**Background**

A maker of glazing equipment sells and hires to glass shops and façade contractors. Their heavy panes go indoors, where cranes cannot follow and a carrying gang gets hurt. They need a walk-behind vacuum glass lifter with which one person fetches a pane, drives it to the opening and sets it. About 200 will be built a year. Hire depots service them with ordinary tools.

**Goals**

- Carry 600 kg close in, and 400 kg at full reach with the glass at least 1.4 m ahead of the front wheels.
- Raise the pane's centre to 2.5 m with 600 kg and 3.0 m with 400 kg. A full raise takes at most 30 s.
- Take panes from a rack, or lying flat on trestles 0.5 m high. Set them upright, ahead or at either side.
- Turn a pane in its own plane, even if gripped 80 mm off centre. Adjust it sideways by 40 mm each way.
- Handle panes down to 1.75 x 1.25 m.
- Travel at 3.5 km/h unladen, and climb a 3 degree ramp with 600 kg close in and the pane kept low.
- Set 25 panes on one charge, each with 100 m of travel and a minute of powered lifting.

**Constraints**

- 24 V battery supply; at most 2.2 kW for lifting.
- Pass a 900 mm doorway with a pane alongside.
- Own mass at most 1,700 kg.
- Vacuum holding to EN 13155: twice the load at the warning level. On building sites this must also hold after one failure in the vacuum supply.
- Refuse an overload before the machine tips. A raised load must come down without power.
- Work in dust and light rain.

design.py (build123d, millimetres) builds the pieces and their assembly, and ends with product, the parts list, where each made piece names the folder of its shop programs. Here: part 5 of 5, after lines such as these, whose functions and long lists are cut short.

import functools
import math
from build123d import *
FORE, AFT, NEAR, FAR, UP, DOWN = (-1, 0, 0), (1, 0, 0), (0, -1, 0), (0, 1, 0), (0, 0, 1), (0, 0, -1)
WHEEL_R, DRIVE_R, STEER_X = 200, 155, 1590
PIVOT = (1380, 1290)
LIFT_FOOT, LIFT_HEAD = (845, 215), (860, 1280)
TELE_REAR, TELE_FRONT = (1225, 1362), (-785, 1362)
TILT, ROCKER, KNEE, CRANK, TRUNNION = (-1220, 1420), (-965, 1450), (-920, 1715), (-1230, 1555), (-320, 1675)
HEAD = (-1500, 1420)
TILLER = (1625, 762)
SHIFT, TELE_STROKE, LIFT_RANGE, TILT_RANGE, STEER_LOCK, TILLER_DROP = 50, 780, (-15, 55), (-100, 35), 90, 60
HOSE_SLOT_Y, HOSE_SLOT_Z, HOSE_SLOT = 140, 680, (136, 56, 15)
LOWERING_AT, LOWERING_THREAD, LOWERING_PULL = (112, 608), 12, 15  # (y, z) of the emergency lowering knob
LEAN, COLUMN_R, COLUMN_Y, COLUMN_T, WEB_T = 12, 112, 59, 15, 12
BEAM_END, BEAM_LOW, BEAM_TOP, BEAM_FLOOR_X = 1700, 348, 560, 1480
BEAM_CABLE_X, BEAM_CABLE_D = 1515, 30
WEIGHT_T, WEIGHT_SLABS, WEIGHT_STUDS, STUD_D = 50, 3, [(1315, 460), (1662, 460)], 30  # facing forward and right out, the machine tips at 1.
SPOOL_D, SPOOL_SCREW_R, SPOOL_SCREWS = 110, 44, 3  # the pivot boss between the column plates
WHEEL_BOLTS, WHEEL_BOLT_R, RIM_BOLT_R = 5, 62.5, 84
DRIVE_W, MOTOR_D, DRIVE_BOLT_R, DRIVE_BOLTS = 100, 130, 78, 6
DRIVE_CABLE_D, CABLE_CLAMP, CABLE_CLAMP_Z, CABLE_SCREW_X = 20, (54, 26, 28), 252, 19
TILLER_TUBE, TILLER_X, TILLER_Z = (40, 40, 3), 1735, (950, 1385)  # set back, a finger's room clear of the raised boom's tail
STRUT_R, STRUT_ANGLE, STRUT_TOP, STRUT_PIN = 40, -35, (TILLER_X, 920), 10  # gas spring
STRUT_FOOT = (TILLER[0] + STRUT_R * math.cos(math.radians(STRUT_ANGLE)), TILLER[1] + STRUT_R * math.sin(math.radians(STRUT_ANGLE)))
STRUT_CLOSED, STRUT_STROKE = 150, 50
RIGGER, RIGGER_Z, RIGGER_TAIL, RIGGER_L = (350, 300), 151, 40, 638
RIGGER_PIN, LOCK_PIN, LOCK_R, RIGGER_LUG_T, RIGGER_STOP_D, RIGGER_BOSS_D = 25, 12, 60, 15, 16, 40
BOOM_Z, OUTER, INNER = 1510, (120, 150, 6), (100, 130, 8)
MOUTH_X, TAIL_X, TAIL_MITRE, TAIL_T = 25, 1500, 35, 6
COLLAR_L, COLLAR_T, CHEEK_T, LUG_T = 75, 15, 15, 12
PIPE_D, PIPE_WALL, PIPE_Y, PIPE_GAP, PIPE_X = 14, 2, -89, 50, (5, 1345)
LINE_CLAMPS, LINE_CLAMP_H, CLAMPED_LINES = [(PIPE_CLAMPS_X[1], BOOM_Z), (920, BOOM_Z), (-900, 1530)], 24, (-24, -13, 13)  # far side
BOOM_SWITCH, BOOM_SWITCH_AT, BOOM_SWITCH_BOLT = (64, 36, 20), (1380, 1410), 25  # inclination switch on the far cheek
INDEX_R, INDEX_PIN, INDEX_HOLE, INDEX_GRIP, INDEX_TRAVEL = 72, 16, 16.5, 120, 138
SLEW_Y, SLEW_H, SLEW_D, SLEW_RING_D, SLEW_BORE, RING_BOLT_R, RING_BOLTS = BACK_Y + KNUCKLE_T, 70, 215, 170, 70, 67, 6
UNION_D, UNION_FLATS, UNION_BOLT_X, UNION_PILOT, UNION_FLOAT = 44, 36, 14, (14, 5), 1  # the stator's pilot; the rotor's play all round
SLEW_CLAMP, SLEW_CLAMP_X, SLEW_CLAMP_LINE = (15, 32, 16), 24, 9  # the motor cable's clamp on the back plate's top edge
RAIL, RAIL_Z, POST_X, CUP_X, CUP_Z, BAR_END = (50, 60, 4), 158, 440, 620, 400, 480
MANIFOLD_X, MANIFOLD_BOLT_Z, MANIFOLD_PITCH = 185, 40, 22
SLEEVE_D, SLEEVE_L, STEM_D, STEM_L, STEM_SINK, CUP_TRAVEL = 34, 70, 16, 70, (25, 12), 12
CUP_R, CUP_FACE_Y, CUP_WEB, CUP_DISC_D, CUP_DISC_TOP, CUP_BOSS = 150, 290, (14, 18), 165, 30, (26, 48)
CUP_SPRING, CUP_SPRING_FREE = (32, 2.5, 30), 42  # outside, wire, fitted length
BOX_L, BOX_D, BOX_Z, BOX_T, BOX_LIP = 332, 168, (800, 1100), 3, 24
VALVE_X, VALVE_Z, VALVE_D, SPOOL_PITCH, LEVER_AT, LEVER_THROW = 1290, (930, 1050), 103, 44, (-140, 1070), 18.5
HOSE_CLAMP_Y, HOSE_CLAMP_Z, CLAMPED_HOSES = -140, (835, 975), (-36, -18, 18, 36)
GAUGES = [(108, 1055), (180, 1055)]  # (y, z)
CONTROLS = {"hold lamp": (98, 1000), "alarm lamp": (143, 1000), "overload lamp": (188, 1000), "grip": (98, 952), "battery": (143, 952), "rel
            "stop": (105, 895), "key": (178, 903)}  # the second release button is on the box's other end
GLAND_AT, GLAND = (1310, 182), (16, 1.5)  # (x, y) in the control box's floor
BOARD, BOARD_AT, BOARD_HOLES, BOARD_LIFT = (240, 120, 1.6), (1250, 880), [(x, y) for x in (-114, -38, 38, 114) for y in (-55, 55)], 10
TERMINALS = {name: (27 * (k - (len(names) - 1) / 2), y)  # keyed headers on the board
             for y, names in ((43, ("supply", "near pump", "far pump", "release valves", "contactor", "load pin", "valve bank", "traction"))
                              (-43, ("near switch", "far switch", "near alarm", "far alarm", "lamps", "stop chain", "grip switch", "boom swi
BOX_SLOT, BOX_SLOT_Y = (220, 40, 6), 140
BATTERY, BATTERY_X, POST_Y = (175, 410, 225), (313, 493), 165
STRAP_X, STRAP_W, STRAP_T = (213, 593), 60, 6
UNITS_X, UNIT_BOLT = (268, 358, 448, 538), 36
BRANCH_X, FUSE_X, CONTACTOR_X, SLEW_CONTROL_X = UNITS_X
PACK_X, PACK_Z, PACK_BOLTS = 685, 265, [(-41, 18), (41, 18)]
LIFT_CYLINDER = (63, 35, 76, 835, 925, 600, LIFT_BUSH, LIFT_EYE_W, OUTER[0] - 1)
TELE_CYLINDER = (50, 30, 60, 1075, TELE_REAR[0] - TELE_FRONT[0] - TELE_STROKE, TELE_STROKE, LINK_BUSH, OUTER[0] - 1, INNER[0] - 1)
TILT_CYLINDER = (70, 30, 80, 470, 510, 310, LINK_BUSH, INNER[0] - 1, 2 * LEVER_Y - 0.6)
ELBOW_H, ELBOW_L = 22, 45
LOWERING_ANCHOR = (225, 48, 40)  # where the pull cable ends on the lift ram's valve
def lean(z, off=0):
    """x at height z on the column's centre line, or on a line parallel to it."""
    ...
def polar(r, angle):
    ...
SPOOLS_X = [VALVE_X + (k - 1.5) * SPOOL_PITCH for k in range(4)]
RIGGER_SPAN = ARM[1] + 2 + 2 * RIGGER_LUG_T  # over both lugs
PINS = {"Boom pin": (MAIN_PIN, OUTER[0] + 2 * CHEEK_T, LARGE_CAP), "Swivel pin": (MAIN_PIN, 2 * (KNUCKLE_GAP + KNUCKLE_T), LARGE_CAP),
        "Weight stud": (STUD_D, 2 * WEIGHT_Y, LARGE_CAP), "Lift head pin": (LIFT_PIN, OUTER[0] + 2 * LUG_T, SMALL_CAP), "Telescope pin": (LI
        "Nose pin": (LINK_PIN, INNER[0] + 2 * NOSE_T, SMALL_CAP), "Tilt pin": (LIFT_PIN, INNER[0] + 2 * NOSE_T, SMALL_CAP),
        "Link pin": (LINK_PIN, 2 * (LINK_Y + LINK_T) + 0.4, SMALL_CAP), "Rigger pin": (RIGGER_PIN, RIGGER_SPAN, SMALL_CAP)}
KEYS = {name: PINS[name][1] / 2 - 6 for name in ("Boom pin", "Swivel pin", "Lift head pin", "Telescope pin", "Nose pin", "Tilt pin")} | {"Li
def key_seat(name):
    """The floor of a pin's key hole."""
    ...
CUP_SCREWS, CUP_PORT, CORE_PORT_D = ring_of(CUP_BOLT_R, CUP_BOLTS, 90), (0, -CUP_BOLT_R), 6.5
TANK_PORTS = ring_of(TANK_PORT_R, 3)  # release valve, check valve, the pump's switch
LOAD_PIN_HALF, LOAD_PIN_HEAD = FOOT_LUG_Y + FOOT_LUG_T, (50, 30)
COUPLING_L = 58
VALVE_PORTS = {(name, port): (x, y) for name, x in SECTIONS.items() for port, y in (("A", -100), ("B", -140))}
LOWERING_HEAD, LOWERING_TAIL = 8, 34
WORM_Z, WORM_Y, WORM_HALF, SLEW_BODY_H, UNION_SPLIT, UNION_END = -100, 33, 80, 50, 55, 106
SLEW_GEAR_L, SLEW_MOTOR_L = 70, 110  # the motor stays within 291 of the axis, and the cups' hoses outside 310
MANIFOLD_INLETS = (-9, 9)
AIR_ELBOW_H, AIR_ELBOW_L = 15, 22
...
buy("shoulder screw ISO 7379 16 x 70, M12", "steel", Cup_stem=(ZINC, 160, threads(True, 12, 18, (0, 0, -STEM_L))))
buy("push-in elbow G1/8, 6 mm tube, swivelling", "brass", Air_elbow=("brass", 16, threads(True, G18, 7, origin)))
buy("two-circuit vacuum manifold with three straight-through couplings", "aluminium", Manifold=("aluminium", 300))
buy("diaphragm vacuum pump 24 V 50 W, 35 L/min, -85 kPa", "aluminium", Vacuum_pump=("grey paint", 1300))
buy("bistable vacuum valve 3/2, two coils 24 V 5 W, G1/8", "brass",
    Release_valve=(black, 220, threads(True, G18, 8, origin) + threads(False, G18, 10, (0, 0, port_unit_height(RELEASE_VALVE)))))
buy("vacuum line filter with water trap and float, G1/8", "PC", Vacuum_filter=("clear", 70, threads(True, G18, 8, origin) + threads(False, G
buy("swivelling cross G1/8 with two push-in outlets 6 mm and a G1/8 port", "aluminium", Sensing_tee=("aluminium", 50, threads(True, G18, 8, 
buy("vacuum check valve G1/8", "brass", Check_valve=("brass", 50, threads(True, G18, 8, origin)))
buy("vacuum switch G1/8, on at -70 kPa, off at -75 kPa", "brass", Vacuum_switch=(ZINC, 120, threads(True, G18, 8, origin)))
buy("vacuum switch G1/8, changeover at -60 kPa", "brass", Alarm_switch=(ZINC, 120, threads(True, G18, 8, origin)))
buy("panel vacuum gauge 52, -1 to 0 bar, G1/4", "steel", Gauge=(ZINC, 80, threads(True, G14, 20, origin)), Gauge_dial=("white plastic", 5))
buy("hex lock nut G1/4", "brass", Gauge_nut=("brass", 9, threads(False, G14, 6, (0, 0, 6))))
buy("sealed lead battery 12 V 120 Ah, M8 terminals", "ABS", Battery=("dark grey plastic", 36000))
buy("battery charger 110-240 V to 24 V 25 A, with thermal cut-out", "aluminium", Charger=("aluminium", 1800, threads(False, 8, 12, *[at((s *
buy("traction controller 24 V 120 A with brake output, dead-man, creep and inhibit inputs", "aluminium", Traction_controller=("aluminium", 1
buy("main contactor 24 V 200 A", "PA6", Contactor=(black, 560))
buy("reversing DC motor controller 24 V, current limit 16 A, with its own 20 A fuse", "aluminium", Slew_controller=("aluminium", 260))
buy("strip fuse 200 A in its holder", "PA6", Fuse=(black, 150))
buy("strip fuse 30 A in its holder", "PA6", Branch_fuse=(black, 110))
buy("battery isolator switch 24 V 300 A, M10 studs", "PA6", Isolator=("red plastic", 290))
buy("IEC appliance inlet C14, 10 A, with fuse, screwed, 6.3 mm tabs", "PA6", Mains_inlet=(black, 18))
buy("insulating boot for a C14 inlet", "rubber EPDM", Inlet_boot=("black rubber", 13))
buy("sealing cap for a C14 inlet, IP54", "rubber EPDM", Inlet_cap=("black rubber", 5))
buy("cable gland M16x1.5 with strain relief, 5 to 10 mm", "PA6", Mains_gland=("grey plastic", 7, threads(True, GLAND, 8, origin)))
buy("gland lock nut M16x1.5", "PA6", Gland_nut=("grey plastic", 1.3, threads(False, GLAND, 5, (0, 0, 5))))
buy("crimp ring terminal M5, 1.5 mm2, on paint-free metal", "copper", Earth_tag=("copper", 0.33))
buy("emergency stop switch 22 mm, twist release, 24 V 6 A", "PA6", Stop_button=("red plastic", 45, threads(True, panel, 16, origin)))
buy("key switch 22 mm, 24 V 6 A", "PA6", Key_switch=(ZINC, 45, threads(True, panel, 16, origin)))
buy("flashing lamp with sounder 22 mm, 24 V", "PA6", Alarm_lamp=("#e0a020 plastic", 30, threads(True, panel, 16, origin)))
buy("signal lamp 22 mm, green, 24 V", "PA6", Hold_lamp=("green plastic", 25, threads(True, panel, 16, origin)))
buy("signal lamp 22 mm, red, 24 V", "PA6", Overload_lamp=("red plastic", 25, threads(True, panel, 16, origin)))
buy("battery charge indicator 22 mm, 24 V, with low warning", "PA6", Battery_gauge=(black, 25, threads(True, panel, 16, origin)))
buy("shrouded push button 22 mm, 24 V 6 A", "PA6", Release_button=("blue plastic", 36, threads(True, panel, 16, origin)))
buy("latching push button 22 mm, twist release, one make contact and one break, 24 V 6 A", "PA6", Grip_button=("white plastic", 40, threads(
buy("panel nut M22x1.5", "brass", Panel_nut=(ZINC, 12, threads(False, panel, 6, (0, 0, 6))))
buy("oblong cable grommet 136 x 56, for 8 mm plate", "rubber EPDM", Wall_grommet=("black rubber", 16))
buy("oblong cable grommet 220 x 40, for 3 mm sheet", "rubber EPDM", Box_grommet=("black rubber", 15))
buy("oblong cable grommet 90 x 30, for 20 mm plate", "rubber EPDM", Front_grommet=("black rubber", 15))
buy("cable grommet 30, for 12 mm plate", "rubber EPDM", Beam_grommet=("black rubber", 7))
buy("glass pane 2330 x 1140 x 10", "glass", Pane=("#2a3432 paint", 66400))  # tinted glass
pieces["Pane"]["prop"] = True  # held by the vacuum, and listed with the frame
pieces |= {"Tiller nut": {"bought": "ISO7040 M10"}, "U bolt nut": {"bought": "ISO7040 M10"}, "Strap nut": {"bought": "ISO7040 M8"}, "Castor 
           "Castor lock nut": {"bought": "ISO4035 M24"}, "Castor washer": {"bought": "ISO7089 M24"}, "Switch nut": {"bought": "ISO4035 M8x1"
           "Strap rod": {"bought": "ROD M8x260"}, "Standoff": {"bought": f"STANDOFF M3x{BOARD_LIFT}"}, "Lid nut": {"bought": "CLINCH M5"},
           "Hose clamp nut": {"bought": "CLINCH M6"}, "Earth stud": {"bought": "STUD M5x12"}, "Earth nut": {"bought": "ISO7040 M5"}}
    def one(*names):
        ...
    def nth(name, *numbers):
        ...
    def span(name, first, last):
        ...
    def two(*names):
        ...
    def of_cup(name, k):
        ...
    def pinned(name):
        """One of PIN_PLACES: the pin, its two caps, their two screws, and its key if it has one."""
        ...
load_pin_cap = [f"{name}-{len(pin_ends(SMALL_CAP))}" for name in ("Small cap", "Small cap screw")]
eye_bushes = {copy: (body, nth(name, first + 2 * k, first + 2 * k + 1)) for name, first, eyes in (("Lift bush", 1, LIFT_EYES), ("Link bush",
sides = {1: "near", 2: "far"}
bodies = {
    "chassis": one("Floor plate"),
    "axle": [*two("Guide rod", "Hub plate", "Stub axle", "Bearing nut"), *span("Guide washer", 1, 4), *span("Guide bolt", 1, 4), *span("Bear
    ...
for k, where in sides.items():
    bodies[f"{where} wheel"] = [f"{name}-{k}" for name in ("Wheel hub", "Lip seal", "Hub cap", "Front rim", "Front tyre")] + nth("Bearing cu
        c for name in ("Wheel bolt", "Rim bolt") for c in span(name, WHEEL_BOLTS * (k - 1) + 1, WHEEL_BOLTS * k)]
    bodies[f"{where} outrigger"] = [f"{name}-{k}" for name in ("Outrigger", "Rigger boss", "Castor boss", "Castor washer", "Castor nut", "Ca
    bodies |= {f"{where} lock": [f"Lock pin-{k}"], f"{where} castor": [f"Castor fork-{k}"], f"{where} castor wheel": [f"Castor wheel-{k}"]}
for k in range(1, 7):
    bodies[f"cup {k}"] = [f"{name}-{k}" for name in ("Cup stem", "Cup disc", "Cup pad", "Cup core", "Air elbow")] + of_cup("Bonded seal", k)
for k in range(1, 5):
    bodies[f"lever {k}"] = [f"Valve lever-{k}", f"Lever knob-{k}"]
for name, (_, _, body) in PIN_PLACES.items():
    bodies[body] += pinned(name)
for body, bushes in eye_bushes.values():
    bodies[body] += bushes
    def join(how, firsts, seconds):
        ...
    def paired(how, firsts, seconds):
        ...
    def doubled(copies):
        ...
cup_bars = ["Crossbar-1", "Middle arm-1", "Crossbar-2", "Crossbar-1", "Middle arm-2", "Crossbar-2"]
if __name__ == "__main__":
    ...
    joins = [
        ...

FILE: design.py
        *paired("weld", cup_bars, span("Bar cap", 1, 6)), *paired("weld", cup_bars, span("Cup sleeve", 1, 6)),
        *join("weld", one("Valve box"), one("Valve box top")), *join("weld", one("Control box"), one("Control box top", "Control box floor")),
        *join("weld", one("Seal frame"), one("Control box", "Control box top", "Control box floor")), *join("glue", one("Lid gasket"), one("Seal frame")),
        *paired("weld", two("Tank shell"), two("Tank foot")), *paired("weld", two("Tank shell"), two("Tank lid")),
        *paired("press", span("Guide bush", 1, 4), doubled(two("Guide tube"))), *paired("press", span("Main bush", 1, 4), doubled(one("Pivot boss", "Swivel boss"))),
        *paired("press", span("Tilt bush", 1, 4), doubled(two("Tilt boss"))), *paired("press", span("Link bush", 1, 4), two("Tilt link") * 2), *join("press", two("Tiller bush"), one("Tiller boss")),
        *paired("press", span("Bearing cup", 1, 4), doubled(two("Wheel hub"))), *paired("press", two("Lip seal"), two("Wheel hub")),
        *join("press", ["Bearing cup-5", "Lip seal-3", *one("Head bearing cup", "Head seal")], one("Head tube")), *paired("press", two("Slew dowel", "Diamond pin"), one("Back plate", "Frame plate") * 2),
        *paired("press", two("Hub cap"), two("Wheel hub")), *[[bush, copy, "press"] for copy, (_, bushes) in eye_bushes.items() for bush in bushes],
        *[[pinned(name)[-1], pinned(name)[0], "press"] for name, (piece, _, _) in PIN_PLACES.items() if piece in KEYS], *join("press", one("Inlet boot"), one("Mains inlet")),
        *join("press", [*span("Standoff", 1, len(BOARD_HOLES)), *span("Lid nut", 7, 12), "Earth stud-1"], one("Control box")), *join("press", [*span("Lid nut", 1, 6), *two("Hose clamp nut")], one("Valve box")),
        *paired("overmould", span("Cup pad", 1, 6), span("Cup core", 1, 6)), *join("snap", two("Wall grommet"), one("Rear wall")), *join("snap", one("Beam grommet"), one("Beam top")),
        *join("snap", one("Box grommet"), one("Control box floor")), *join("snap", one("Front grommet"), one("Front wall")),
        *paired("crimp", span("Pipe coupling", 1, 4), two("Oil pipe") * 2),  # a union nut drives a cutting ring into the pipe
        *paired("snap", span("Guide circlip", 1, 4), doubled(two("Guide tube"))),
        *join("clamp", two("Pipe clamp"), two("Oil pipe"))]  # each block clamp is two halves that its screw draws shut

    # ------------------------------------------------------------ joints
    def hinge(name, on, moves, where, axis, limits=None, **more):
        return {"name": name, "type": "hinge", "on": on, "moves": moves, "at": tuple(where), "axis": tuple(axis)} | ({"range": limits} if limits else {}) | more

    def slide(name, on, moves, where, axis, limits, **more):
        return hinge(name, on, moves, where, axis, limits, **more) | {"type": "slide"}

    def ram(name, on, barrel, piston, a, b, closed, stroke):
        """A pinned cylinder: it swings about a, and its rod slides toward b."""
        out = math.dist(a, b) - closed
        return [hinge(f"{name} swing", on, barrel, xyz(a), FAR), slide(f"{name} stroke", barrel, piston, xyz(b), xyz(polar(1, heading(a, b))), (-out, stroke - out))]

    joints = [
        slide("side shift", "chassis", "axle", (0, 0, WHEEL_R), FAR, (-SHIFT, SHIFT)),
        hinge("steering", "chassis", "fork", (STEER_X, 0, BEAM_LOW), UP, (-STEER_LOCK, STEER_LOCK), holds_by="hand"),
        hinge("travel", "fork", "drive wheel", (STEER_X, 0, DRIVE_R), FAR),
        hinge("tiller", "fork", "tiller", xyz(TILLER), FAR, (0, TILLER_DROP), holds_by="hand"),  # let go, the gas spring sets it upright against its stop
        *ram("gas spring", "tiller", "strut tube", "strut rod", STRUT_TOP, STRUT_FOOT, STRUT_CLOSED, STRUT_STROKE),
        hinge("lift", "chassis", "boom", xyz(PIVOT), FAR, LIFT_RANGE),
        *ram("lift ram", "chassis", "lift barrel", "lift rod", LIFT_FOOT, LIFT_HEAD, *LIFT_CYLINDER[4:6]),
        slide("telescope", "boom", "jib", (MOUTH_X, 0, BOOM_Z), FORE, (-TELE_STROKE, 0)),
        *ram("telescope ram", "boom", "telescope barrel", "telescope rod", TELE_REAR, TELE_FRONT, *TELE_CYLINDER[4:6]),
        hinge("tilt", "jib", "bracket", xyz(TILT), FAR, TILT_RANGE),
        hinge("rocker", "jib", "rocker", xyz(ROCKER), FAR),
        hinge("links", "rocker", "links", xyz(KNEE), FAR),
        *ram("tilt ram", "jib", "tilt barrel", "tilt rod", TRUNNION, KNEE, *TILT_CYLINDER[4:6]),
        hinge("side turn", "bracket", "knuckle", xyz(HEAD), UP, (0, 180), after={"index pin": INDEX_TRAVEL}, holds_by=["Index pin-1", "Knuckle plate-1"]),  # locks at 0, 90 and 180
        slide("index pin", "bracket", "index pin", INDEX_AT, UP, (0, INDEX_TRAVEL), comes_out=True),
        slide("inlet cap", "chassis", "inlet cap", INLET.position, AFT, (0, 20), loose=True),  # pulled off for charging
        slide("lowering knob", "chassis", "lowering knob", LOWERING.position, COLUMN_AFT, (0, LOWERING_PULL), holds_by="hand"),  # let go, the valve's spring draws it in
        hinge("rotation", "knuckle", "frame", xyz(HEAD, FRAME_BACK), FAR),
        *[slide(f"cup {k}", "frame", f"cup {k}", p.position, NEAR, (0, CUP_TRAVEL)) for k, p in enumerate(CUPS, 1)],
        *[hinge(f"lever {k}", "chassis", f"lever {k}", (x, *LEVER_AT), AFT, (-LEVER_THROW, LEVER_THROW), holds_by="hand") for k, x in enumerate(SPOOLS_X, 1)]]  # sprung to the middle inside the valve
    for (k, where), (x, y), castor, axle in zip(sides.items(), RIGGERS, CASTORS, CASTOR_AXLES):
        pulled = {f"{where} lock": RIGGER_SPAN + 8}
        joints += [hinge(f"{where} wheel", "axle", f"{where} wheel", HUBS[k - 1].position, FAR),
                   slide(f"{where} lock", "chassis", f"{where} lock", (x + LOCK_R, y, RIGGER_TOP), UP, (0, RIGGER_SPAN + 8), comes_out=True),
                   hinge(f"{where} outrigger", "chassis", f"{where} outrigger", (x, y, RIGGER_Z), (0, 0, 2 * k - 3), (0, 90), after=pulled, holds_by=[f"Lock pin-{k}", f"Outrigger-{k}"]),
                   hinge(f"{where} castor", f"{where} outrigger", f"{where} castor", castor.position, UP, after=pulled | {f"{where} outrigger": 90}),
                   hinge(f"{where} castor wheel", f"{where} castor", f"{where} castor wheel", axle.position, axis(axle))]
    stops = [*[{"joint": "steering", "at": s * STEER_LOCK, "between": one("Fork crown", "Steering stop")} for s in both],
             *[{"joint": "tiller", "at": end, "between": one("Tiller crank", "Strut foot pin")} for end in (0, TILLER_DROP)],
             *[{"joint": "side turn", "at": end, "between": one("Back plate", "Bracket face")} for end in (0, 180)],
             *[{"joint": f"{where} outrigger", "at": end, "between": [f"Outrigger-{k}", f"Rigger stop-{k}"]} for k, where in sides.items() for end in (0, 90)]]
    loops = [{"between": [a, b], "at": xyz(p), "axis": FAR} for a, b, p in (
        ("lift rod", "boom", LIFT_HEAD), ("telescope rod", "jib", TELE_FRONT), ("tilt rod", "rocker", KNEE), ("links", "bracket", CRANK), ("strut rod", "fork", STRUT_FOOT))]
    drives = [{"joint": "travel", "by": one("Drive motor", "Drive rim"), "rated": 150, "peak": 450, "speed": 410, "brake": True},
              {"joint": "side shift", "by": one("Shift barrel", "Shift rod"), "rated": 12200, "peak": 12200, "speed": 15, "brake": True},
              {"joint": "lift", "by": one("Lift barrel", "Lift rod"), "rated": 25900, "peak": 25900, "speed": 3, "brake": True},
              {"joint": "telescope", "by": one("Telescope barrel", "Telescope rod"), "rated": 20100, "peak": 20100, "speed": 45, "brake": True},
              {"joint": "tilt", "by": one("Tilt barrel", "Tilt rod"), "rated": 7700, "peak": 7700, "speed": 6, "brake": True},
              {"joint": "rotation", "by": one("Slew housing", "Slew ring"), "rated": 600, "peak": 1200, "speed": 6, "brake": True}]

    # ------------------------------------------------------------ order of assembly
    def step(copies, way=None, travel=150):
        return {"put": copies} | ({"from": way, "travel": travel} if way else {})

    def moves(copies, *legs):
        return {"put": copies, "path": [[v * far for v in way] for way, far in legs]}

    def sided(names, travel=150, count=2):
        """Odd copies from the near side, even ones from the far side."""
        return [step([c for name in names for c in nth(name, *range(k, count + 1, 2))], way, travel) for k, way in ((1, NEAR), (2, FAR))]

    def group(name, *steps):
        return {"group": name, "steps": list(steps)}

    def pin_only(name, way=NEAR):
        """A pin goes in with its key already in it."""
        (piece, place, _), (pin, *_, key) = PIN_PLACES[name], pinned(name)
        if piece not in KEYS:
            return [step([pin], way, PINS[piece][1] + 6)]
        return [group(f"{name} pin", step([pin]), step([key], axis(place * key_seat(piece)), 20)), step([f"@{name} pin"], way, PINS[piece][1] + 6)]

    def caps_on(name, ways=(NEAR, FAR)):
        return [step([copy], way, 40) for copy, way in zip(pinned(name)[1:5], ways * 2)]

    def pin_in(name, ways=(NEAR, FAR)):
        return pin_only(name, ways[0]) + caps_on(name, ways)

    def bushed(name):
        """A ram, with the bushes pressed into both its eyes."""
        parts = one(f"{name} barrel", f"{name} rod")
        return group(f"{name} ram", step(parts), *[step([eye_bushes[part][1][k] for part in parts], way, 40) for k, way in enumerate((NEAR, FAR))])

    def backward(way):
        return tuple(-v for v in way)

    def bearing(k):
        return [f"Bearing cup-{k}", f"Bearing cone-{k}"]

    def cup_bar(*ends):
        """Sleeves and caps of one crossbar or arm."""
        return [step([f"Cup sleeve-{k}" for k in ends], FAR), *[step([f"Bar cap-{k}"], UP if k < 4 else DOWN) for k in ends]]

    high = (UP, 1500)
    order = [
        # the chassis weldment
        step(one("Floor plate")), step(two("Foot lug"), UP), step(["Column plate-2"], UP), step(["Column core-2"], NEAR), step(one("Front web", "Rear web", "Beam end", "Pivot boss"), NEAR),
        group("column plate", step(one("Column plate")), step(one("Column core"), FAR)), step(["@column plate"], NEAR), *sided(["Pivot boss screw"], count=2 * SPOOL_SCREWS),
        step(one("Beam floor"), DOWN), step(one("Beam top"), AFT, 450), step(one("Rear wall"), COLUMN_UP, 1300),
        *sided(["Side wall"]), step(two("Lug backer"), UP, 700), step(one("Front wall"), FORE), step(two("Axle carrier"), FORE), step(two("Lower lug"), DOWN), *sided(["Upper lug"]), step(two("Rigger stop"), UP, 700),
        *sided(["Main bush"]), step(one("Front grommet"), FORE), step(one("Lowering bush", "Lowering knob"), COLUMN_AFT), step(one("Isolator"), COLUMN_AFT), step(span("Isolator screw", 1, 4), COLUMN_AFT),
        # front axle
        *[group(f"guide {k}", step([f"Guide tube-{k}"]), step([f"Guide bush-{2 * k - 1}"], NEAR), step([f"Guide bush-{2 * k}"], FAR)) for k in (1, 2)],
        step(["@guide 1", "@guide 2"], NEAR, 450), *sided(["Guide circlip"], count=4),
        moves(one("Shift barrel", "Shift rod"), (FAR, 105), high), moves(two("Shift flange screw"), (FAR, 45), high), step(nth("Hose elbow", 7, 8), UP),
        group("front cover", step(one("Front cover")), *sided(["Cover side"])), step(["@front cover"], UP, 300), *sided(["Cover screw"], count=4), step(two("Guide rod"), NEAR, 600),
        *[s for k, way in ((1, NEAR), (2, FAR)) for s in (
            group(f"stub {k}", step([f"Hub plate-{k}"]), step([f"Stub axle-{k}"], way)), step([f"@stub {k}"], way), step(nth("Guide washer", k, k + 2), way), step(nth("Guide bolt", k, k + 2), way))],
        step(one("Shift rod bolt"), NEAR),
        *[s for k, way in ((1, NEAR), (2, FAR)) for s in (
            group(f"hub {k}", step([f"Wheel hub-{k}"]), step(bearing(2 * k - 1), backward(way)), step([f"Lip seal-{k}"], backward(way)), step(bearing(2 * k), way)),
            step([f"@hub {k}"], way), step([f"Bearing nut-{k}"], way), step([f"Hub cap-{k}"], way), step([f"Front rim-{k}", f"Front tyre-{k}"], way),
            *[step(span(name, WHEEL_BOLTS * (k - 1) + 1, WHEEL_BOLTS * k), way) for name in ("Rim bolt", "Wheel bolt")])],
        # steering, drive wheel and tiller
        group("head", step(one("Head flange")), step(one("Head tube"), UP), step(one("Head bearing cup", "Head bearing cone"), DOWN), step(one("Head seal"), DOWN),
              step(bearing(5), UP), step(["Lip seal-3"], UP)),
        step(["@head"], DOWN, 250), step(span("Head screw", 1, 4), DOWN), step(one("Steering stop"), DOWN),
        group("fork", step(one("Fork crown")), step(one("Spindle"), UP), step(one("Fork leg"), NEAR), step(one("Seal sleeve"), UP, 400)),
        step(["@fork"], DOWN, 420), step(one("Nut sleeve"), UP, 200), step(["Bearing nut-3"], UP, 200),
        step(one("Drive motor", "Drive brake", "Drive rim", "Drive tyre"), FAR, 300), step(span("Drive screw", 1, DRIVE_BOLTS), NEAR),
        step(one("Cable clamp"), NEAR), step(two("Cable clamp screw"), NEAR),
        group("tiller foot", step(one("Tiller hub")), *sided(["Tiller bracket"])), step(["@tiller foot"], UP), step(one("Tiller bolt"), NEAR), step(one("Tiller nut"), FAR),
        group("tiller", step(one("Tiller tube")), *sided(["Tiller crank"]), step(one("Tiller boss"), NEAR), *sided(["Tiller bush"]),
              step([*one("Tiller head", "Belly button"), *two("Throttle")], UP), *sided(["Grip screw"]), step(one("Gas spring tube", "Gas spring rod"), AFT),
              step(one("Strut top pin"), NEAR), step(["Strut circlip-2"], FAR)),
        step(["@tiller"], AFT, 200), step(one("Tiller pin", "Strut foot pin"), NEAR), step(one("Pin circlip", "Strut circlip"), FAR), step(one("Dead man switch"), FAR), step(one("Switch nut"), FAR),
        # counterweights and outriggers
        step(two("Weight stud"), NEAR, 450), *[step([f"Counterweight-{k}"], NEAR if k % 2 else FAR, 250) for k in range(1, 2 * WEIGHT_SLABS + 1)], *caps_on("front stud"), *caps_on("rear stud"),
        *[s for k, way in ((1, NEAR), (2, FAR)) for s in (
            group(f"outrigger {k}", step([f"Outrigger-{k}"]), step([f"Rigger boss-{k}"], UP), step([f"Castor boss-{k}"], AFT), step([f"Castor nut-{k}"], AFT), step([f"Castor washer-{k}"], UP),
                  step([f"Castor lock nut-{k}"], UP), step([f"Castor {part}-{k}" for part in ("stem", "fork", "wheel")], UP)), step([f"@outrigger {k}"], AFT, 150))],
        *pin_in("near rigger", (UP, DOWN)), *pin_in("far rigger", (UP, DOWN)), step(two("Lock pin"), UP, 700),
        # under the hood
        step(two("Wall grommet"), COLUMN_AFT, 60), moves(one("Beam grommet"), (UP, 30), (NEAR, 300)), bushed("Lift"), step(["@Lift ram"], UP, 700),
        *[moves([copy], (way, far), (UP, 800), (FORE, 1200)) for copy, way, far in (("Load pin-1", FAR, 2 * LOAD_PIN_HALF + 6), *[(copy, NEAR, 40) for copy in load_pin_cap])],
        step(two("Vacuum pump"), UP, 700), step(span("Pump screw", 1, 4), UP, 700),
        *[s for k in (1, 2) for s in (group(f"tank {k}", step([f"Tank foot-{k}"]), step([f"Tank shell-{k}"], UP), step([f"Tank lid-{k}"], UP),
                                            *[step([f"{name}-{k}"], UP) for name in ("Check valve", "Vacuum switch", "Release valve", "Vacuum filter", "Sensing tee")],
                                            step([f"Alarm switch-{k}"], FORE)), step([f"@tank {k}"], UP, 700))],
        step(span("Tank screw", 1, 4), UP, 700), step(one("Power pack"), UP, 700), step(two("Pack screw"), DOWN), moves(two("Hose elbow"), (axis(ELBOWS[0]), 40), high),

        step(one("Charger", "Traction controller"), UP, 500), *sided(["Wall screw"], count=4),
        step(two("Battery"), UP, 600), step(two("Strap rod"), UP, 600), step(one("Battery strap"), UP, 400), step(two("Strap nut"), UP, 400),
        step(one("Contactor", "Fuse", "Branch fuse", "Slew controller"), UP, 400), step(span("Unit screw", 1, 2 * len(UNITS_X)), UP, 400),
        # the boom
        group("jib", step(one("Inner boom")), *sided(["Nose cheek"]), *[step([f"Tail {part}-{k}"], way) for k, (way, _, _) in enumerate(BOOM_FACES, 1) for part in ("shim", "pad")],
              step(one("Nose spacer"), DOWN), *sided(["Spacer bolt"])),
        bushed("Telescope"),
        group("boom", step(one("Outer boom")), step(one("Tail plate"), AFT), *[step([f"Collar bar-{k}"], way) for k, (way, _, _) in enumerate(BOOM_FACES, 1)],
              *sided(["Boom cheek", "Lift lug"]), step(one("Sling bar"), UP), step(["@jib"], FORE, 750),
              *[moves(copies, (FORE, COLLAR_L + 10), (way, 400)) for k, (way, _, _) in enumerate(BOOM_FACES, 1) for copies in ([f"Mouth shim-{k}"], [f"Mouth pad-{k}"], [f"Pad keeper-{k}"], nth("Pad screw", 2 * k - 1, 2 * k))],
              step(["@Telescope ram"], DOWN, 300), *pin_in("telescope rear"), *pin_in("telescope front"), step(nth("Hose elbow", 3, 4), NEAR)),
        group("pipes", step(one("Pipe clamp")), step(two("Oil pipe"), AFT, 100), step(["Pipe clamp-2"], AFT), step(two("Pipe coupling"), FORE), step(nth("Pipe coupling", 3, 4), AFT)),
        step(["@boom"], UP, 400), *pin_in("boom"), *pin_in("lift head"), step(["@pipes"], NEAR), step(two("Pipe clamp screw"), NEAR),
        step(span("Line clamp", 1, 3), FAR), step(span("Line clamp screw", 1, 3), FAR), step(one("Boom switch"), FAR), step(two("Switch screw"), FAR),
        # tilt linkage and head
        group("rocker", step(["Tilt boss-2"]), *sided(["Rocker plate"]), step(["Tilt bush-3"], NEAR), step(["Tilt bush-4"], FAR)), step(["@rocker"], UP, 400), *pin_in("rocker"),
        bushed("Tilt"), step(["@Tilt ram"], UP), *pin_in("trunnion"), step(nth("Hose elbow", 5, 6), axis(ELBOWS[4])),
        group("bracket", step(one("Bracket face")), step(two("Bracket plate"), AFT), step(one("Tilt boss"), NEAR), step(two("Tongue"), FORE), step(one("Swivel boss"), UP),
              *sided(["Tilt bush"]), step(["Main bush-3"], DOWN), step(["Main bush-4"], UP), step(["Thrust washer-1"], DOWN), step(["Thrust washer-2"], UP)),
        step(["@bracket"], FORE, 200), *pin_in("tilt"), *pin_only("knee"), *pin_only("crank"),
        *[s for k, way in ((1, NEAR), (2, FAR)) for s in (group(f"link {k}", step([f"Tilt link-{k}"]), step(nth("Link bush", k, k + 2), way)), step([f"@link {k}"], way))], *caps_on("knee"), *caps_on("crank"),
        group("knuckle", step(one("Back plate")), step(two("Knuckle plate"), NEAR), step(one("Slew dowel", "Diamond pin"), FAR), step(one("Union stator", "Union rotor"), FAR), step(two("Union screw"), NEAR, 200),
              step(one("Slew housing", "Slew ring", "Slew motor"), FAR), step(span("Slew screw", 1, 4), NEAR, 200), step(one("Slew clamp"), UP), step(one("Slew clamp screw"), UP)),
        step(["@knuckle"], FAR, 200), *pin_in("swivel", (UP, DOWN)), step(one("Index pin"), UP),
        # frame and cups
        group("frame", step(one("Frame plate")), step(two("Frame rail"), FAR), step(two("Frame post"), FAR), step(two("Rail flange"), FORE), step(nth("Rail flange", 3, 4), AFT),
              step(["Middle arm-1"], UP), step(["Middle arm-2"], DOWN), *cup_bar(2, 5), step(["Slew dowel-2", "Diamond pin-2"], NEAR)),
        step(["@frame"], FAR), step(span("Ring screw", 1, RING_BOLTS), FAR), step(two("Manifold"), FAR), step(span("Manifold screw", 1, 4), FAR),
        *[s for k, way in ((1, FORE), (2, AFT)) for s in (
            group(f"crossbar {k}", step([f"Crossbar-{k}"]), *cup_bar(2 * k - 1, 2 * k + 2)), step([f"@crossbar {k}"], way), step(span("U bolt", 4 * k - 3, 4 * k), way),
            step(span("U bolt nut", 8 * k - 7, 8 * k), backward(way), 40))],
        # Each pad comes from the mould on its core
        step(span("Cup stem", 1, 6), NEAR), step(span("Cup spring", 1, 6), FAR),
        *[group(f"cup {k}", step([f"Cup core-{k}"]), step([f"Cup pad-{k}"], NEAR), step([f"Cup disc-{k}"], NEAR), step(of_cup("Bonded seal", k), NEAR), step(of_cup("Cup screw", k), NEAR),
                step([f"Air elbow-{k}"], NEAR)) for k in range(1, 7)],
        step([f"@cup {k}" for k in range(1, 7)], FAR),
        # covers and boxes
        group("hood", step(one("Hood top")), step(one("Near shoulder"), NEAR), step(one("Far shoulder"), FAR), *sided(["Hood skirt"])),
        moves(["@hood"], (FORE, 450), (UP, 300)), *sided(["Hood screw"], count=4),
        group("valve box", step(one("Valve box")), moves(span("Lid nut", 1, 6), (FAR, 10), (UP, 400)), moves(two("Hose clamp nut"), (FORE, 10), (UP, 400)), step(one("Valve box top"), UP),
              step(["Valve bank-1", *span("Valve lever", 1, 4), *span("Lever knob", 1, 4)], DOWN, 450)),
        step(["@valve box"], NEAR), step(span("Valve screw", 1, 4), NEAR, 200), step(two("Hose clamp"), AFT), step(two("Hose clamp screw"), AFT),
        group("control box", step(one("Control box")), moves(span("Lid nut", 7, 12), (NEAR, 10), (UP, 400)), step(one("Earth stud"), AFT),
              step(one("Control box floor"), DOWN), step(one("Seal frame"), UP, 400), step(one("Control box top"), UP), step(one("Box grommet"), DOWN), step(span("Standoff", 1, len(BOARD_HOLES)), NEAR),
              step(one("Mains gland"), DOWN), step(one("Mains inlet"), AFT), step(two("Inlet screw"), AFT), step(one("Inlet cap"), AFT),
              *[moves([copy], (way, 60), (FAR, 200)) for copy, way in zip(one("Earth tag", "Earth nut", "Gland nut", "Inlet boot"), (FORE, FORE, UP, FORE))],
              step([*one("Stop button", "Key switch", "Alarm lamp", "Hold lamp", "Overload lamp", "Battery gauge", "Grip button", "Release button"), *two("Gauge", "Gauge dial")], AFT),
              step([*span("Panel nut", 1, len(CONTROLS)), *two("Gauge nut")], FORE, 60), step(["Release button-2"], FORE), step([f"Panel nut-{len(PANEL)}"], AFT, 60),
              step(one("Relay board"), FAR, 200), step(span("Board screw", 1, len(BOARD_HOLES)), FAR, 200), step(one("Lid gasket"), FAR)),
        step(["@control box"], FAR), step(span("Box screw", 1, 4), FAR, 200), *sided(["Box lid"]), step(span("Lid screw", 1, 6), NEAR), step(span("Lid screw", 7, 12), FAR),
        step(one("Pane"), FAR)]


    # ------------------------------------------------------------ hoses and cables
    def run(d, finish, radius, *route):
        """A line along a polygon with rounded corners. A body's name holds for the corners after it; across "free" the line finds its own curve."""
        corners, free = [], []
        for item in route:
            if isinstance(item, str) and item == "free":
                free.append(len(corners))
            elif isinstance(item, str):
                body = item
            else:
                corners.append((body, Vector(item)))
        legs = [b - a for (_, a), (_, b) in zip(corners, corners[1:])]
        through = [(*corners[0], legs[0])]
        for k, (body, corner) in enumerate(corners[1:-1]):
            a, b = legs[k], legs[k + 1]
            back = min(radius * math.tan(math.radians(a.get_angle(b)) / 2), a.length / (2 if k else 1), b.length / (2 if k + 2 < len(legs) else 1))
            through += [(body, corner - a.normalized() * back, a)] * (k + 1 not in free) + [(body, corner + b.normalized() * back, b)] * (k + 2 not in free)
        through.append((*corners[-1], legs[-1]))
        kept = [t for t, following in zip(through, through[1:]) if (t[1] - following[1]).length > 2] + through[-1:]
        return {"d": d, "finish": finish, "through": [[body, [round(v, 1) for v in point], [round(v, 3) for v in way.normalized()]] for body, point, way in kept]}

    def coil(a, b, r, turns, start, hand=1):
        """Corners round a helix from a to b, four a turn; the first lies toward start."""
        a, b = Vector(a), Vector(b)
        across = Plane(a, z_dir=b - a, x_dir=(b - a).cross(Vector(start)).cross(b - a))
        count = round(4 * turns)
        return [across.from_local_coords((*polar(r * math.sqrt(2), 90 * hand * k), (b - a).length * k / count)) for k in range(count + 1)]

    def spot(place, x=0, y=0, z=0):
        return (place * Pos(x, y, z)).position

    def ferrule(k, straight):
        """The end of a hose elbow, and a corner straight ahead of it."""
        return [spot(ELBOWS[k - 1], ELBOW_L + far, 0, ELBOW_H) for far in (0, straight)]

    def upright(point, z):
        """A terminal that looks up or down, and a corner at height z."""
        return [tuple(point), (*tuple(point)[:2], z)]

    def valve_port(section, port, z):
        return upright((*VALVE_PORTS[section, port], VALVE_Z[0] - 30), z)

    def oil(*route, radius=45):
        return run(13, "black rubber", radius, *route)

    def over_pivot(section, port, low, y):
        """From a port, under the valve box, and up its end through the clamps."""
        x, y = VALVE_BOX_END + 13, HOSE_CLAMP_Y + y
        return ["chassis", *valve_port(section, port, low), (x, y, low), (x, y, BOX_Z[1] + 30)]

    pipe_rear, pipe_front = ([(x + s * COUPLING_L, PIPE_Y, z) for z in PIPES_Z] for x, s in zip(PIPE_X[::-1], (1, -1)))
    pack = Pos(PACK_X, 0, PACK_Z)
    hoses = [
        oil("chassis", *valve_port("supply", "A", 696), (900, -100, 696), (705, -60, 640), *upright(spot(pack, 20, 18, 90), 540)[::-1]),  # pressure
        oil("chassis", *valve_port("supply", "B", 696), (880, -140, 696), (665, -90, 640), *upright(spot(pack, -20, 18, 90), 540)[::-1]),  # return
        oil("chassis", *valve_port("lift", "A", 681), (980, -100, 681), (763, -100, 600), "lift barrel", (763, -100, 406), ferrule(1, 0)[0]),
        oil("chassis", *valve_port("lift", "B", 681), (1000, -140, 681), (900, -120, 540), (790, -20, 540), "lift barrel", *ferrule(2, 260)[::-1]),
        oil("chassis", *valve_port("side shift", "A", 666), (1040, -100, 666), (940, -78, 600), (620, -78, 470), (560, -75, 412), (130, -75, 412), (130, 25, 412), *ferrule(8, 85)[::-1], radius=42),
        oil("chassis", *valve_port("side shift", "B", 666), (1020, -140, 666), (900, -150, 610), (620, -125, 470), (560, -110, 412), (110, -110, 412), *ferrule(7, 65)[::-1], radius=42),
        # Round the pivot the hoses keep inside the circle that the steered tiller sweeps.
        oil(*over_pivot("telescope", "A", 680, CLAMPED_HOSES[1]), (1566, -102, 1280), "free", "boom", (1515, -88, 1454), *ferrule(3, 85)[::-1], radius=170),
        oil(*over_pivot("telescope", "B", 650, CLAMPED_HOSES[0]), (1552, -120, 1280), "free", "boom", (1490, -90, 1432), (1230, -103, 1432), (1080, -110, 1385), (990, -45, 1362), ferrule(4, 0)[0], radius=170),
        oil(*over_pivot("tilt", "A", 705, CLAMPED_HOSES[3]), (1585, -70, 1280), "free", "boom", (1560, PIPE_Y, PIPES_Z[1]), pipe_rear[1], radius=170),
        oil(*over_pivot("tilt", "B", 720, CLAMPED_HOSES[2]), (1600, -84, 1290), "free", "boom", (1575, PIPE_Y, PIPES_Z[0]), pipe_rear[0], radius=170),
        oil("boom", pipe_front[1], (-190, PIPE_Y, PIPES_Z[1]), (-380, -105, 1300), (-640, -110, 1290), "jib", (-740, -110, 1560), "tilt barrel", (-660, -80, 1790), *ferrule(5, 110)[::-1], radius=200),
        oil("boom", pipe_front[0], (-200, PIPE_Y, PIPES_Z[0]), (-520, -128, 1340), "jib", (-810, -130, 1380), (-880, -120, 1700), "tilt barrel", *ferrule(6, 110)[::-1], radius=200)]

    def far_slot(lane, x):
        """From under the hood through the rear wall's far slot; lanes 0 to 23, outside the drive cable."""
        y, z = 110 + 12 * (lane // 3), HOSE_SLOT_Z + 14 * (lane % 3 - 1)
        return [(1060, y, z), (x, y, z)]

    def header(name, y=BOX_SLOT_Y):
        """A corner in front of one of the board's headers, and its plug."""
        return [spot(BOARD_PLACE, *TERMINALS[name], out) for out in (y - COLUMN_Y - BOARD_LIFT, 14)]

    def to_board(name, lane):
        x, y = max(BOARD_AT[0] + TERMINALS[name][0], lean(BOX_Z[0], -COLUMN_R) + 15), BOX_SLOT_Y + math.copysign(10, -TERMINALS[name][1])
        return [*far_slot(lane, x), (x, y, BOX_Z[0] - 25), *header(name, y)]

    def to_head(lane, k):
        """Up the column's far side, round the pivot and through three clamps; one coil gives for the telescope, the next for tilt and side turn. k counts the three lines."""
        y, start = 84 + 9 * k, (0, *polar(1, 120 * k))
        cheek, lug, nose = ([spot(clamp, x, -CLAMPED_LINES[k], LINE_CLAMP_H / 2) for x in (75, -55)] for clamp in LINE_CLAMPS_AT)
        long, short = coil((330, 112, 1490), (-700, 112, 1430), 25, 6, start), coil((-1070, 90, 1515), (-1250, 90, 1510), 22, 4, start)
        return [*far_slot(lane, 1300), (1442 + 9 * k, 70, 750), (1442 + 9 * k, 70, 1080), (1500, y, 1180), (1520, y, 1330), "free", "boom", (1450, y, cheek[0].Z), *cheek, *lug, (440, lug[1].Y, lug[1].Z),
                *long[:9], "jib", *long[9:], *nose, *short]

    def air(*route, radius=24):
        return run(6, "white plastic", radius, *route)

    def cup_hose(cup, side, k, first, last, hand=1):
        """Coiled, from a manifold's coupling to a cup's elbow, behind the frame and outside the slew motor."""
        coupling = MANIFOLDS[side] * Pos(75, k * MANIFOLD_PITCH, 13)
        elbow = [spot(CUP_ELBOWS[cup - 1], AIR_ELBOW_L + far, 0, AIR_ELBOW_H) for far in (45, 0)]
        a, b = (Vector(HEAD[0] + x, FRAME_BACK - 23, HEAD[1] + z) for x, z in (first, last))
        past_post = [spot(coupling, 85, 0, -32)] if abs(first[0]) > POST_X else []
        return air("frame", coupling.position, spot(coupling, 40), *past_post, *coil(a, b, 18, round((b - a).length / 30), FAR, hand), f"cup {cup}", *elbow, radius=30)

    valves, checks, switches = ([spot(p, *TANK_PORTS[k], TANK_TOP + port_unit_height(unit)) for p in TANKS] for k, unit in enumerate((RELEASE_VALVE, CHECK_VALVE, VACUUM_SWITCH)))
    vacuum = [
        *[air("chassis", *upright(spot(pump, 0, -34, 112), 470), *upright(check, 470)[::-1]) for pump, check in zip(PUMPS, checks)],
        *[air("chassis", *[spot(tee, TEE / 2 + TEE_OUTLET + far, 0, TEE_Z) for far in (0, 30)], *far_slot(3 + k, 1285 + 15 * k), (1285 + 15 * k, BOX_SLOT_Y, 770),
              (1285 + 15 * k, BOX_SLOT_Y, 960), (1320, *gauge), (PANEL_X - 20, *gauge)) for k, (tee, gauge) in enumerate(zip(TEES, GAUGES))],
        *[air("chassis", *upright(spot(tee, 0, 0, TEE_Z + TEE / 2 + TEE_OUTLET), 625), *to_head(k, k), (-1365, 89 + 9 * k, 1570), "knuckle", *upright(spot(SLEW, 14 * k - 7, -30, 9), 1600 - 15 * k)[::-1], radius=40)
          for k, tee in enumerate(TEES)],
        *[air("frame", spot(SLEW, s * math.sqrt((UNION_D / 2) ** 2 - y ** 2), s * y, FRAME_BACK + 13 - SLEW_Y), spot(manifold, -29, y, 13)) for s, manifold in zip(both, MANIFOLDS) for y in MANIFOLD_INLETS],
        # One circuit feeds cups 1, 3 and 5, the other 2, 4 and 6.
        cup_hose(1, 0, 0, (-495, 40), (-540, 290)), cup_hose(4, 0, -1, (-495, -48), (-540, -290), -1), cup_hose(2, 0, 1, (-375, 100), (-140, 335)),
        cup_hose(3, 1, -1, (495, 48), (540, 290), -1), cup_hose(6, 1, 0, (495, -40), (540, -290)), cup_hose(5, 1, 1, (375, -100), (140, -335))]

    def power(finish, *route):
        return run(11, finish, 36, "chassis", *route)

    def wire(d, *route):
        return run(d, "black rubber", 4 * d, *route)

    def socket(unit, k, straight):
        return [spot(WALL_UNITS[unit], -WALL_UNIT_L / 2 - 12 - far, SOCKETS[k], SOCKET_OUT) for far in (straight, 0)]

    def block_end(name, straight=30, side=0):
        return [spot(PANEL[name], side, 0, -PANEL_DEPTH - far) for far in (0, straight)]

    posts = {name: (x, y, STRAP_Z + 14) for name, x, y in (("plus", BATTERY_X[0], POST_Y), ("minus", BATTERY_X[1], POST_Y), ("link 1", BATTERY_X[0], -POST_Y), ("link 2", BATTERY_X[1], -POST_Y))}
    branch, fuse, contactor, slew_control = ([(x + s * 14, 0, STRAP_Z + STRAP_T + high + 14) for s in both] for x, high in zip(UNITS_X, (24, 34, 70, 56)))
    isolator = [[spot(ISOLATOR, s * ISOLATOR_STUD[0], 0, -ISOLATOR_STUD[1] - far) for far in (0, 50)] for s in both]
    live, _, earth = ([spot(INLET, *tab, -INLET_DEPTH), spot(INLET, 0, tab[1] - 4, BOOT_END)] for tab in INLET_TABS)
    motor = [spot(pack, s * 18, 200, 73) for s in both]
    red = "red rubber"
    tiller_ways = [["tiller", (TILLER_X + 8, y, TILLER_Z[1] + 10), (TILLER_X + 8, y, 1200), (TILLER_X - 8, y, 950), (1698, y, 905), (1650, y, 810), "fork", (1560, y, 765)] for y in (-3, 3)]
    clamped = [spot(CABLE_CLAMP_AT, 0, z - CABLE_CLAMP_Z, CABLE_CLAMP[2] / 2) for z in (330, DRIVE_R + MOTOR_D / 2)]
    wiring = [
        power(red, *upright(posts["link 1"], 445), *upright(posts["link 2"], 445)[::-1]),
        power(red, *upright(posts["plus"], 480), *upright(fuse[0], 480)[::-1]), power(red, *upright(fuse[1], 520), *upright(contactor[0], 520)[::-1]),
        power(red, *upright(contactor[1], 520), (motor[0].X, 150, 520), (motor[0].X, 200, 400), motor[0]), power(red, *upright(contactor[1], 510), *upright(slew_control[0], 510)[::-1]),
        power("black rubber", *upright(posts["minus"], 560), (800, 150, 600), *isolator[1][::-1]), power("black rubber", *isolator[0], (860, 205, 590), (motor[1].X, 200, 560), (motor[1].X, 200, 400), motor[1]),
        power(red, *upright(contactor[1], 545), (680, 130, 545), *socket(1, 0, 60)), power("black rubber", *isolator[0], (860, 150, 570), (690, 110, 560), *socket(1, 1, 75)),
        wire(6, "chassis", *upright(fuse[1], 495), *upright(branch[1], 495)[::-1]), wire(6, "chassis", *upright(slew_control[1], 500), (700, 70, 590), (900, 120, 615), *isolator[0][::-1]),
        wire(6, "chassis", *upright(branch[0], 475), (600, -160, 495), *socket(0, 3, 60)), wire(6, "chassis", *upright(posts["minus"], 540), (600, -140, 560), *socket(0, 2, 80)),
        wire(8, "chassis", *live, (*GLAND_AT, live[1].Z), (*GLAND_AT, 694), *far_slot(23, 1250)[::-1], (1010, 90, 645), (1010, -60, 645), (760, -100, 570), (650, -120, 495),
             *socket(0, 0, 95)),  # mains, three cores
        wire(3, "chassis", *earth, spot(INLET, 0, 3, BOOT_END - 15), spot(EARTH, 0, 16, 70), spot(EARTH, 0, 16, BOX_T + 2), spot(EARTH, 0, 5, BOX_T + 2)),
        # The drive cable hangs from the beam in a loop that gives for the steering's whole lock.
        run(DRIVE_CABLE_D, "black rubber", 3 * DRIVE_CABLE_D, "chassis", *socket(1, 3, 67)[::-1], (680, 90, 540), (900, 90, HOSE_SLOT_Z), (1400, 90, HOSE_SLOT_Z), (BEAM_CABLE_X, 0, HOSE_SLOT_Z), (BEAM_CABLE_X, 0, 500),
            (1452, 22, 410), (1452, 22, 290), (1330, 22, 285), (1330, clamped[0].Y, 290), "fork", (1470, clamped[0].Y, 330), *clamped),
        wire(5, *tiller_ways[0], "chassis", (1480, 30, 716), *far_slot(5, 1400)[::-1], (760, 110, 660), (640, 30, 450), (SLEW_CONTROL_X + 60, 12, 420), (SLEW_CONTROL_X + 26, 12, 420)),  # slew rocker
        wire(5, *tiller_ways[1], "chassis", (1480, 40, 705), *far_slot(6, 1400)[::-1], (760, 130, 620), (670, 150, 470), *socket(1, 2, 60)),  # throttle and belly button
        wire(4, "fork", *[spot(DEAD_MAN_AT, 0, 0, DEAD_MAN_L + far) for far in (0, 20)], (1560, 60, 750), "free", "chassis", (1490, 70, 735), *far_slot(7, 1400)[::-1], (760, 140, 620), (675, 160, 470), *socket(1, 2, 55)),
        wire(7, "chassis", *upright(branch[0], 505), (560, 60, 590), (900, 130, 660), *to_board("supply", 9)), wire(7, "chassis", *isolator[0], (1000, 170, 660), *to_board("supply", 10)),
        *[wire(5, "chassis", *upright(spot(pump, 0, 12, 62), 595), (1040, pump.position.Y - 30, 595), *to_board(f"{where} pump", 11 + k)) for k, (pump, where) in enumerate(zip(PUMPS, sides.values()))],
        *[wire(5, "chassis", *upright(switch, 620), (1040, switch.Y, 620), *to_board(f"{where} switch", 13 + k)) for k, (switch, where) in enumerate(zip(switches, sides.values()))],
        *[wire(5, "chassis", *[spot(p, 0, 0, port_unit_height(VACUUM_SWITCH) + far) for far in (0, 25)], spot(p, 0, 0, port_unit_height(VACUUM_SWITCH) + 25) + Vector(0, 0, 85), (1030, p.position.Y, 640),
               *to_board(f"{where} alarm", 15 + k)) for k, (p, where) in enumerate(zip(ALARM_SWITCHES, sides.values()))],
        *[wire(5, "chassis", valve + Vector(18, 0, -18), valve + Vector(55, 0, -18), *to_board("release valves", 17 + k)) for k, valve in enumerate(valves)],
        wire(5, "chassis", (CONTACTOR_X, 24, 440), (CONTACTOR_X, 60, 440), (620, 60, 450), (740, 120, 640), *to_board("contactor", 19)),
        wire(5, "chassis", *upright(spot(LOAD_PIN, 0, LOAD_PIN_HEAD[0] / 2 + 15, -LOAD_PIN_HALF - LOAD_PIN_HEAD[1] / 2), 560), (1000, 70, 640), *to_board("load pin", 20)),
        wire(4, "chassis", *socket(1, 2, 50)[::-1], (690, 165, 480), (770, 150, 620), *to_board("traction", 21)),
        wire(5, "chassis", *upright((VALVE_X + 2 * SPOOL_PITCH, -150, VALVE_Z[0]), 755), (1420, -85, 755), (1420, 85, 755), *to_board("valve bank", 22)[2:]),
        wire(5, "chassis", *upright((VALVE_X + 2 * SPOOL_PITCH, -120, VALVE_Z[0]), 740), (1250, -120, 681), (900, -120, 681), (720, -45, 560), *upright(spot(pack, 45, -5, 65), 480)[::-1]),  # start solenoid
        # The slew motor's cable comes down on the swivel's axis, where the side turn only twists it, and is clamped on the back plate.
        run(7, "black rubber", 40, "chassis", (SLEW_CONTROL_X + 26, -8, 420), (SLEW_CONTROL_X + 90, -8, 420), (760, 108, 650), *to_head(2, 2), (-1340, 70, 1590), "free",
            "bracket", (HEAD[0], 0, 1640), "knuckle", *[spot(SLEW_CLAMP_AT, far, SLEW_CLAMP_LINE, SLEW_CLAMP[2] / 2) for far in (65, -40)], (-1380, SLEW_Y + WORM_Y, 1500),
            *upright(spot(SLEW, WORM_HALF + SLEW_GEAR_L + 70, -WORM_Z - 31, WORM_Y), 1420)[::-1]),
        wire(5, "boom", *[spot(BOOM_SWITCH_PLACE, BOOM_SWITCH[1] / 2 + far, 0, BOOM_SWITCH[2] - 4) for far in (0, 70)], "free", "chassis", (1505, 112, 1290), (1505, 118, 1180), (1472, 70, 1070),
             (1472, 70, 765), (1400, 130, 765), *to_board("boom switch", 8)[2:]),
        wire(4, "chassis", *block_end("key", side=5), *header("stop chain", 113)), wire(4, "chassis", *block_end("key", 20, -5), *block_end("stop", 20)[::-1]),
        wire(5, "chassis", *block_end("hold lamp", 45, -5), (1290, 108, 960), *header("lamps", 108)), wire(5, "chassis", *block_end("grip", 20, -5), *header("grip switch", 104)),
        *[wire(4, "chassis", *block_end(a, far, 5), *block_end(b, far, -5)[::-1])
          for a, b, far in (("hold lamp", "alarm lamp", 16), ("alarm lamp", "overload lamp", 16), ("overload lamp", "battery", 24), ("grip", "release", 32))],
        wire(4, "chassis", block_end("release", side=5)[0], block_end("second release", side=5)[0])]
    # Rails: two 12 V 120 Ah batteries in series give 24 V through the 200 A fuse and, in the minus lead, the isolator (35 mm2).
    #   Power rail, 200 A, behind the main contactor: power pack 2.2 kW (115 A), traction controller (120 A peak), slew controller (16 A limit, its own 20 A fuse).
    #   Control rail, 30 A branch fuse, live after a stop. On the relay board: F1 and F2, 5 A, one vacuum pump each; F3, 2 A, grip and alarm; F4, 5 A, key and stop.
    #   RUN, behind F4, key switch and stop button: main contactor's coil, load pin, boom switch, valve bank, release buttons, battery gauge. The stop cuts every drive, and the brake falls in.
    #   Mains: the fused inlet, in its boot, feeds the charger through a gland, and the charger 25 A into the branch fuse; the earth also goes to a stud of its own.
    # Drive motor, its Hall sensor and spring brake: traction controller, one 20 mm cable with 2 x 16 mm2 and six signal cores. Throttle and belly button: 5 mm cable.
    #   Dead-man switch, 4 mm cable: the controller drives only with the tiller 8 to 54 degrees down, and brakes outside that.
    # Power pack: its own start solenoid, closed from RUN by the valve bank's pump switch, 5 mm cables. Rams: the hand valves, two DN6 hoses each.
    # Load pin under the lift ram and inclination switch on the boom, 5 mm cables. Full speed needs both in series: under 22 kN, and the boom under 10 degrees; else the traction
    #   controller creeps, at 0.25 m/s. With the boom over 10 degrees, a lean of 2 degrees to either side opens the switch's second contact, and travel stops until the boom is down.
    #   Over 40 kN for half a second, or with a broken lead, K3 drops, the overload lamp lights and the lock-out valve shuts: raising, lowering, tilting and reaching out are barred,
    #   and only drawing in is free. The red knob on the rear wall lets the boom down through a pull cable, without power or tools.
    # Slew motor, 8 A: slew controller, worked by the tiller head's rocker (5 mm cable); 7 mm cable along the boom.
    # Vacuum pumps, 2 A each: relays K1 and K2, closed by the switches on the tanks; 5 mm cables.
    # Gauges and alarm switches are on the cups' side of the valves and filters. The latching relay K5 is set and reset with the release valves' coils, and arms every warning
    #   from gripping until venting, wherever the grip button stands. While it is set, the green lamp lights only if both circuits hold -60 kPa; else the alarm flashes and sounds.
    #   If its supply fails, K4 drops and the board's own buzzer sounds from a 9 V cell.
    # Release valves, 0.2 A a coil, stay as set without power. The grip button joins cups and tanks. Venting the cups takes RUN, the grip button unlatched,
    #   and both shrouded release buttons, 332 apart on opposite ends of the box.
    pull_cable = run(5, "black plastic", 70, "chassis", *[spot(LOWERING, 0, 0, -LOWERING_TAIL - far) for far in (0, 60)], "lift barrel",
                     *[spot(LIFT_AT * Pos(LOWERING_ANCHOR), far) for far in (130, 0)])
    cables = hoses + vacuum + wiring + [pull_cable]

    product = {
        "name": "Vacuum glass installation lifter, 600 kg", "yearly": 200, "pieces": pieces, "bodies": bodies, "joins": joins, "joints": joints, "stops": stops, "loops": loops,
        "drives": drives, "tools": [{"on": "Frame plate-1", "at": xyz(HEAD, CUP_FACE_Y), "payload_kg": 600}],  # with the boom in; 400 kg right out
        "rolls": {"along": FORE, "wheels": [["near wheel", "Front tyre-1"], ["far wheel", "Front tyre-2"], ["travel", "Drive tyre-1"]], "driven_by": "travel"},
        "springs": [{"copy": f"Cup spring-{k}", "from": [f"cup {k}", tuple((p * Pos(0, 0, CUP_DISC_TOP)).position)], "to": ["frame", tuple((p * Pos(0, 0, CUP_DISC_TOP + CUP_SPRING[2])).position)]}
                    for k, p in enumerate(CUPS, 1)],
        "cables": cables, "order": order,
        "show": [{"move": {"telescope": -500, "lift": 15, "tilt": -15, "travel": -240, "tiller": 25, "lever 3": LEVER_THROW}, "seconds": 1.2},
                 {"move": {"index pin": INDEX_TRAVEL, "lever 3": 0}, "seconds": 0.2},
                 {"move": {"side turn": 90, "steering": 30, "tiller": 0}, "seconds": 1.2},
                 {"move": {"index pin": 0, "lever 1": -LEVER_THROW}, "seconds": 0.2},
                 {"move": {"lift": 40, "tilt": -40, "rotation": 90, "steering": 0}, "seconds": 1.6},
                 {"move": {"telescope": 0, "side shift": 40, "lever 1": 0}, "seconds": 0.9},
                 {"move": {"lift": 52, "tilt": 30}, "seconds": 1.2}],
        "carries": [{"on": span("Cup disc", 1, 6), "newtons": 3900}],  # 400 kg with the boom right out; 600 kg with it in
        "spec": {"grams": 1550000, "volts": 24, "watts": 2200,
                 "work": [{"drive": "lift ram stroke", "by": "fluid", "out": "lift", "travel": LIFT_RANGE[1] - LIFT_RANGE[0], "newtons": 3900 * (PIVOT[0] - HEAD[0]), "rated": 49900}],
                 "flows": [{"of": "oil", "bar": 160, "in": (PIPE_X[1] + 40, PIPE_Y, PIPES_Z[0]), "out": (PIPE_X[0] - 40, PIPE_Y, PIPES_Z[0]), "bore": 6},
                           {"of": "air", "bar": -0.85, "in": tuple(spot(CUPS[0], *CUP_PORT, 2)), "out": tuple(spot(CUP_ELBOWS[0], AIR_ELBOW_L - 3, 0, AIR_ELBOW_H)), "bore": 3}]}}
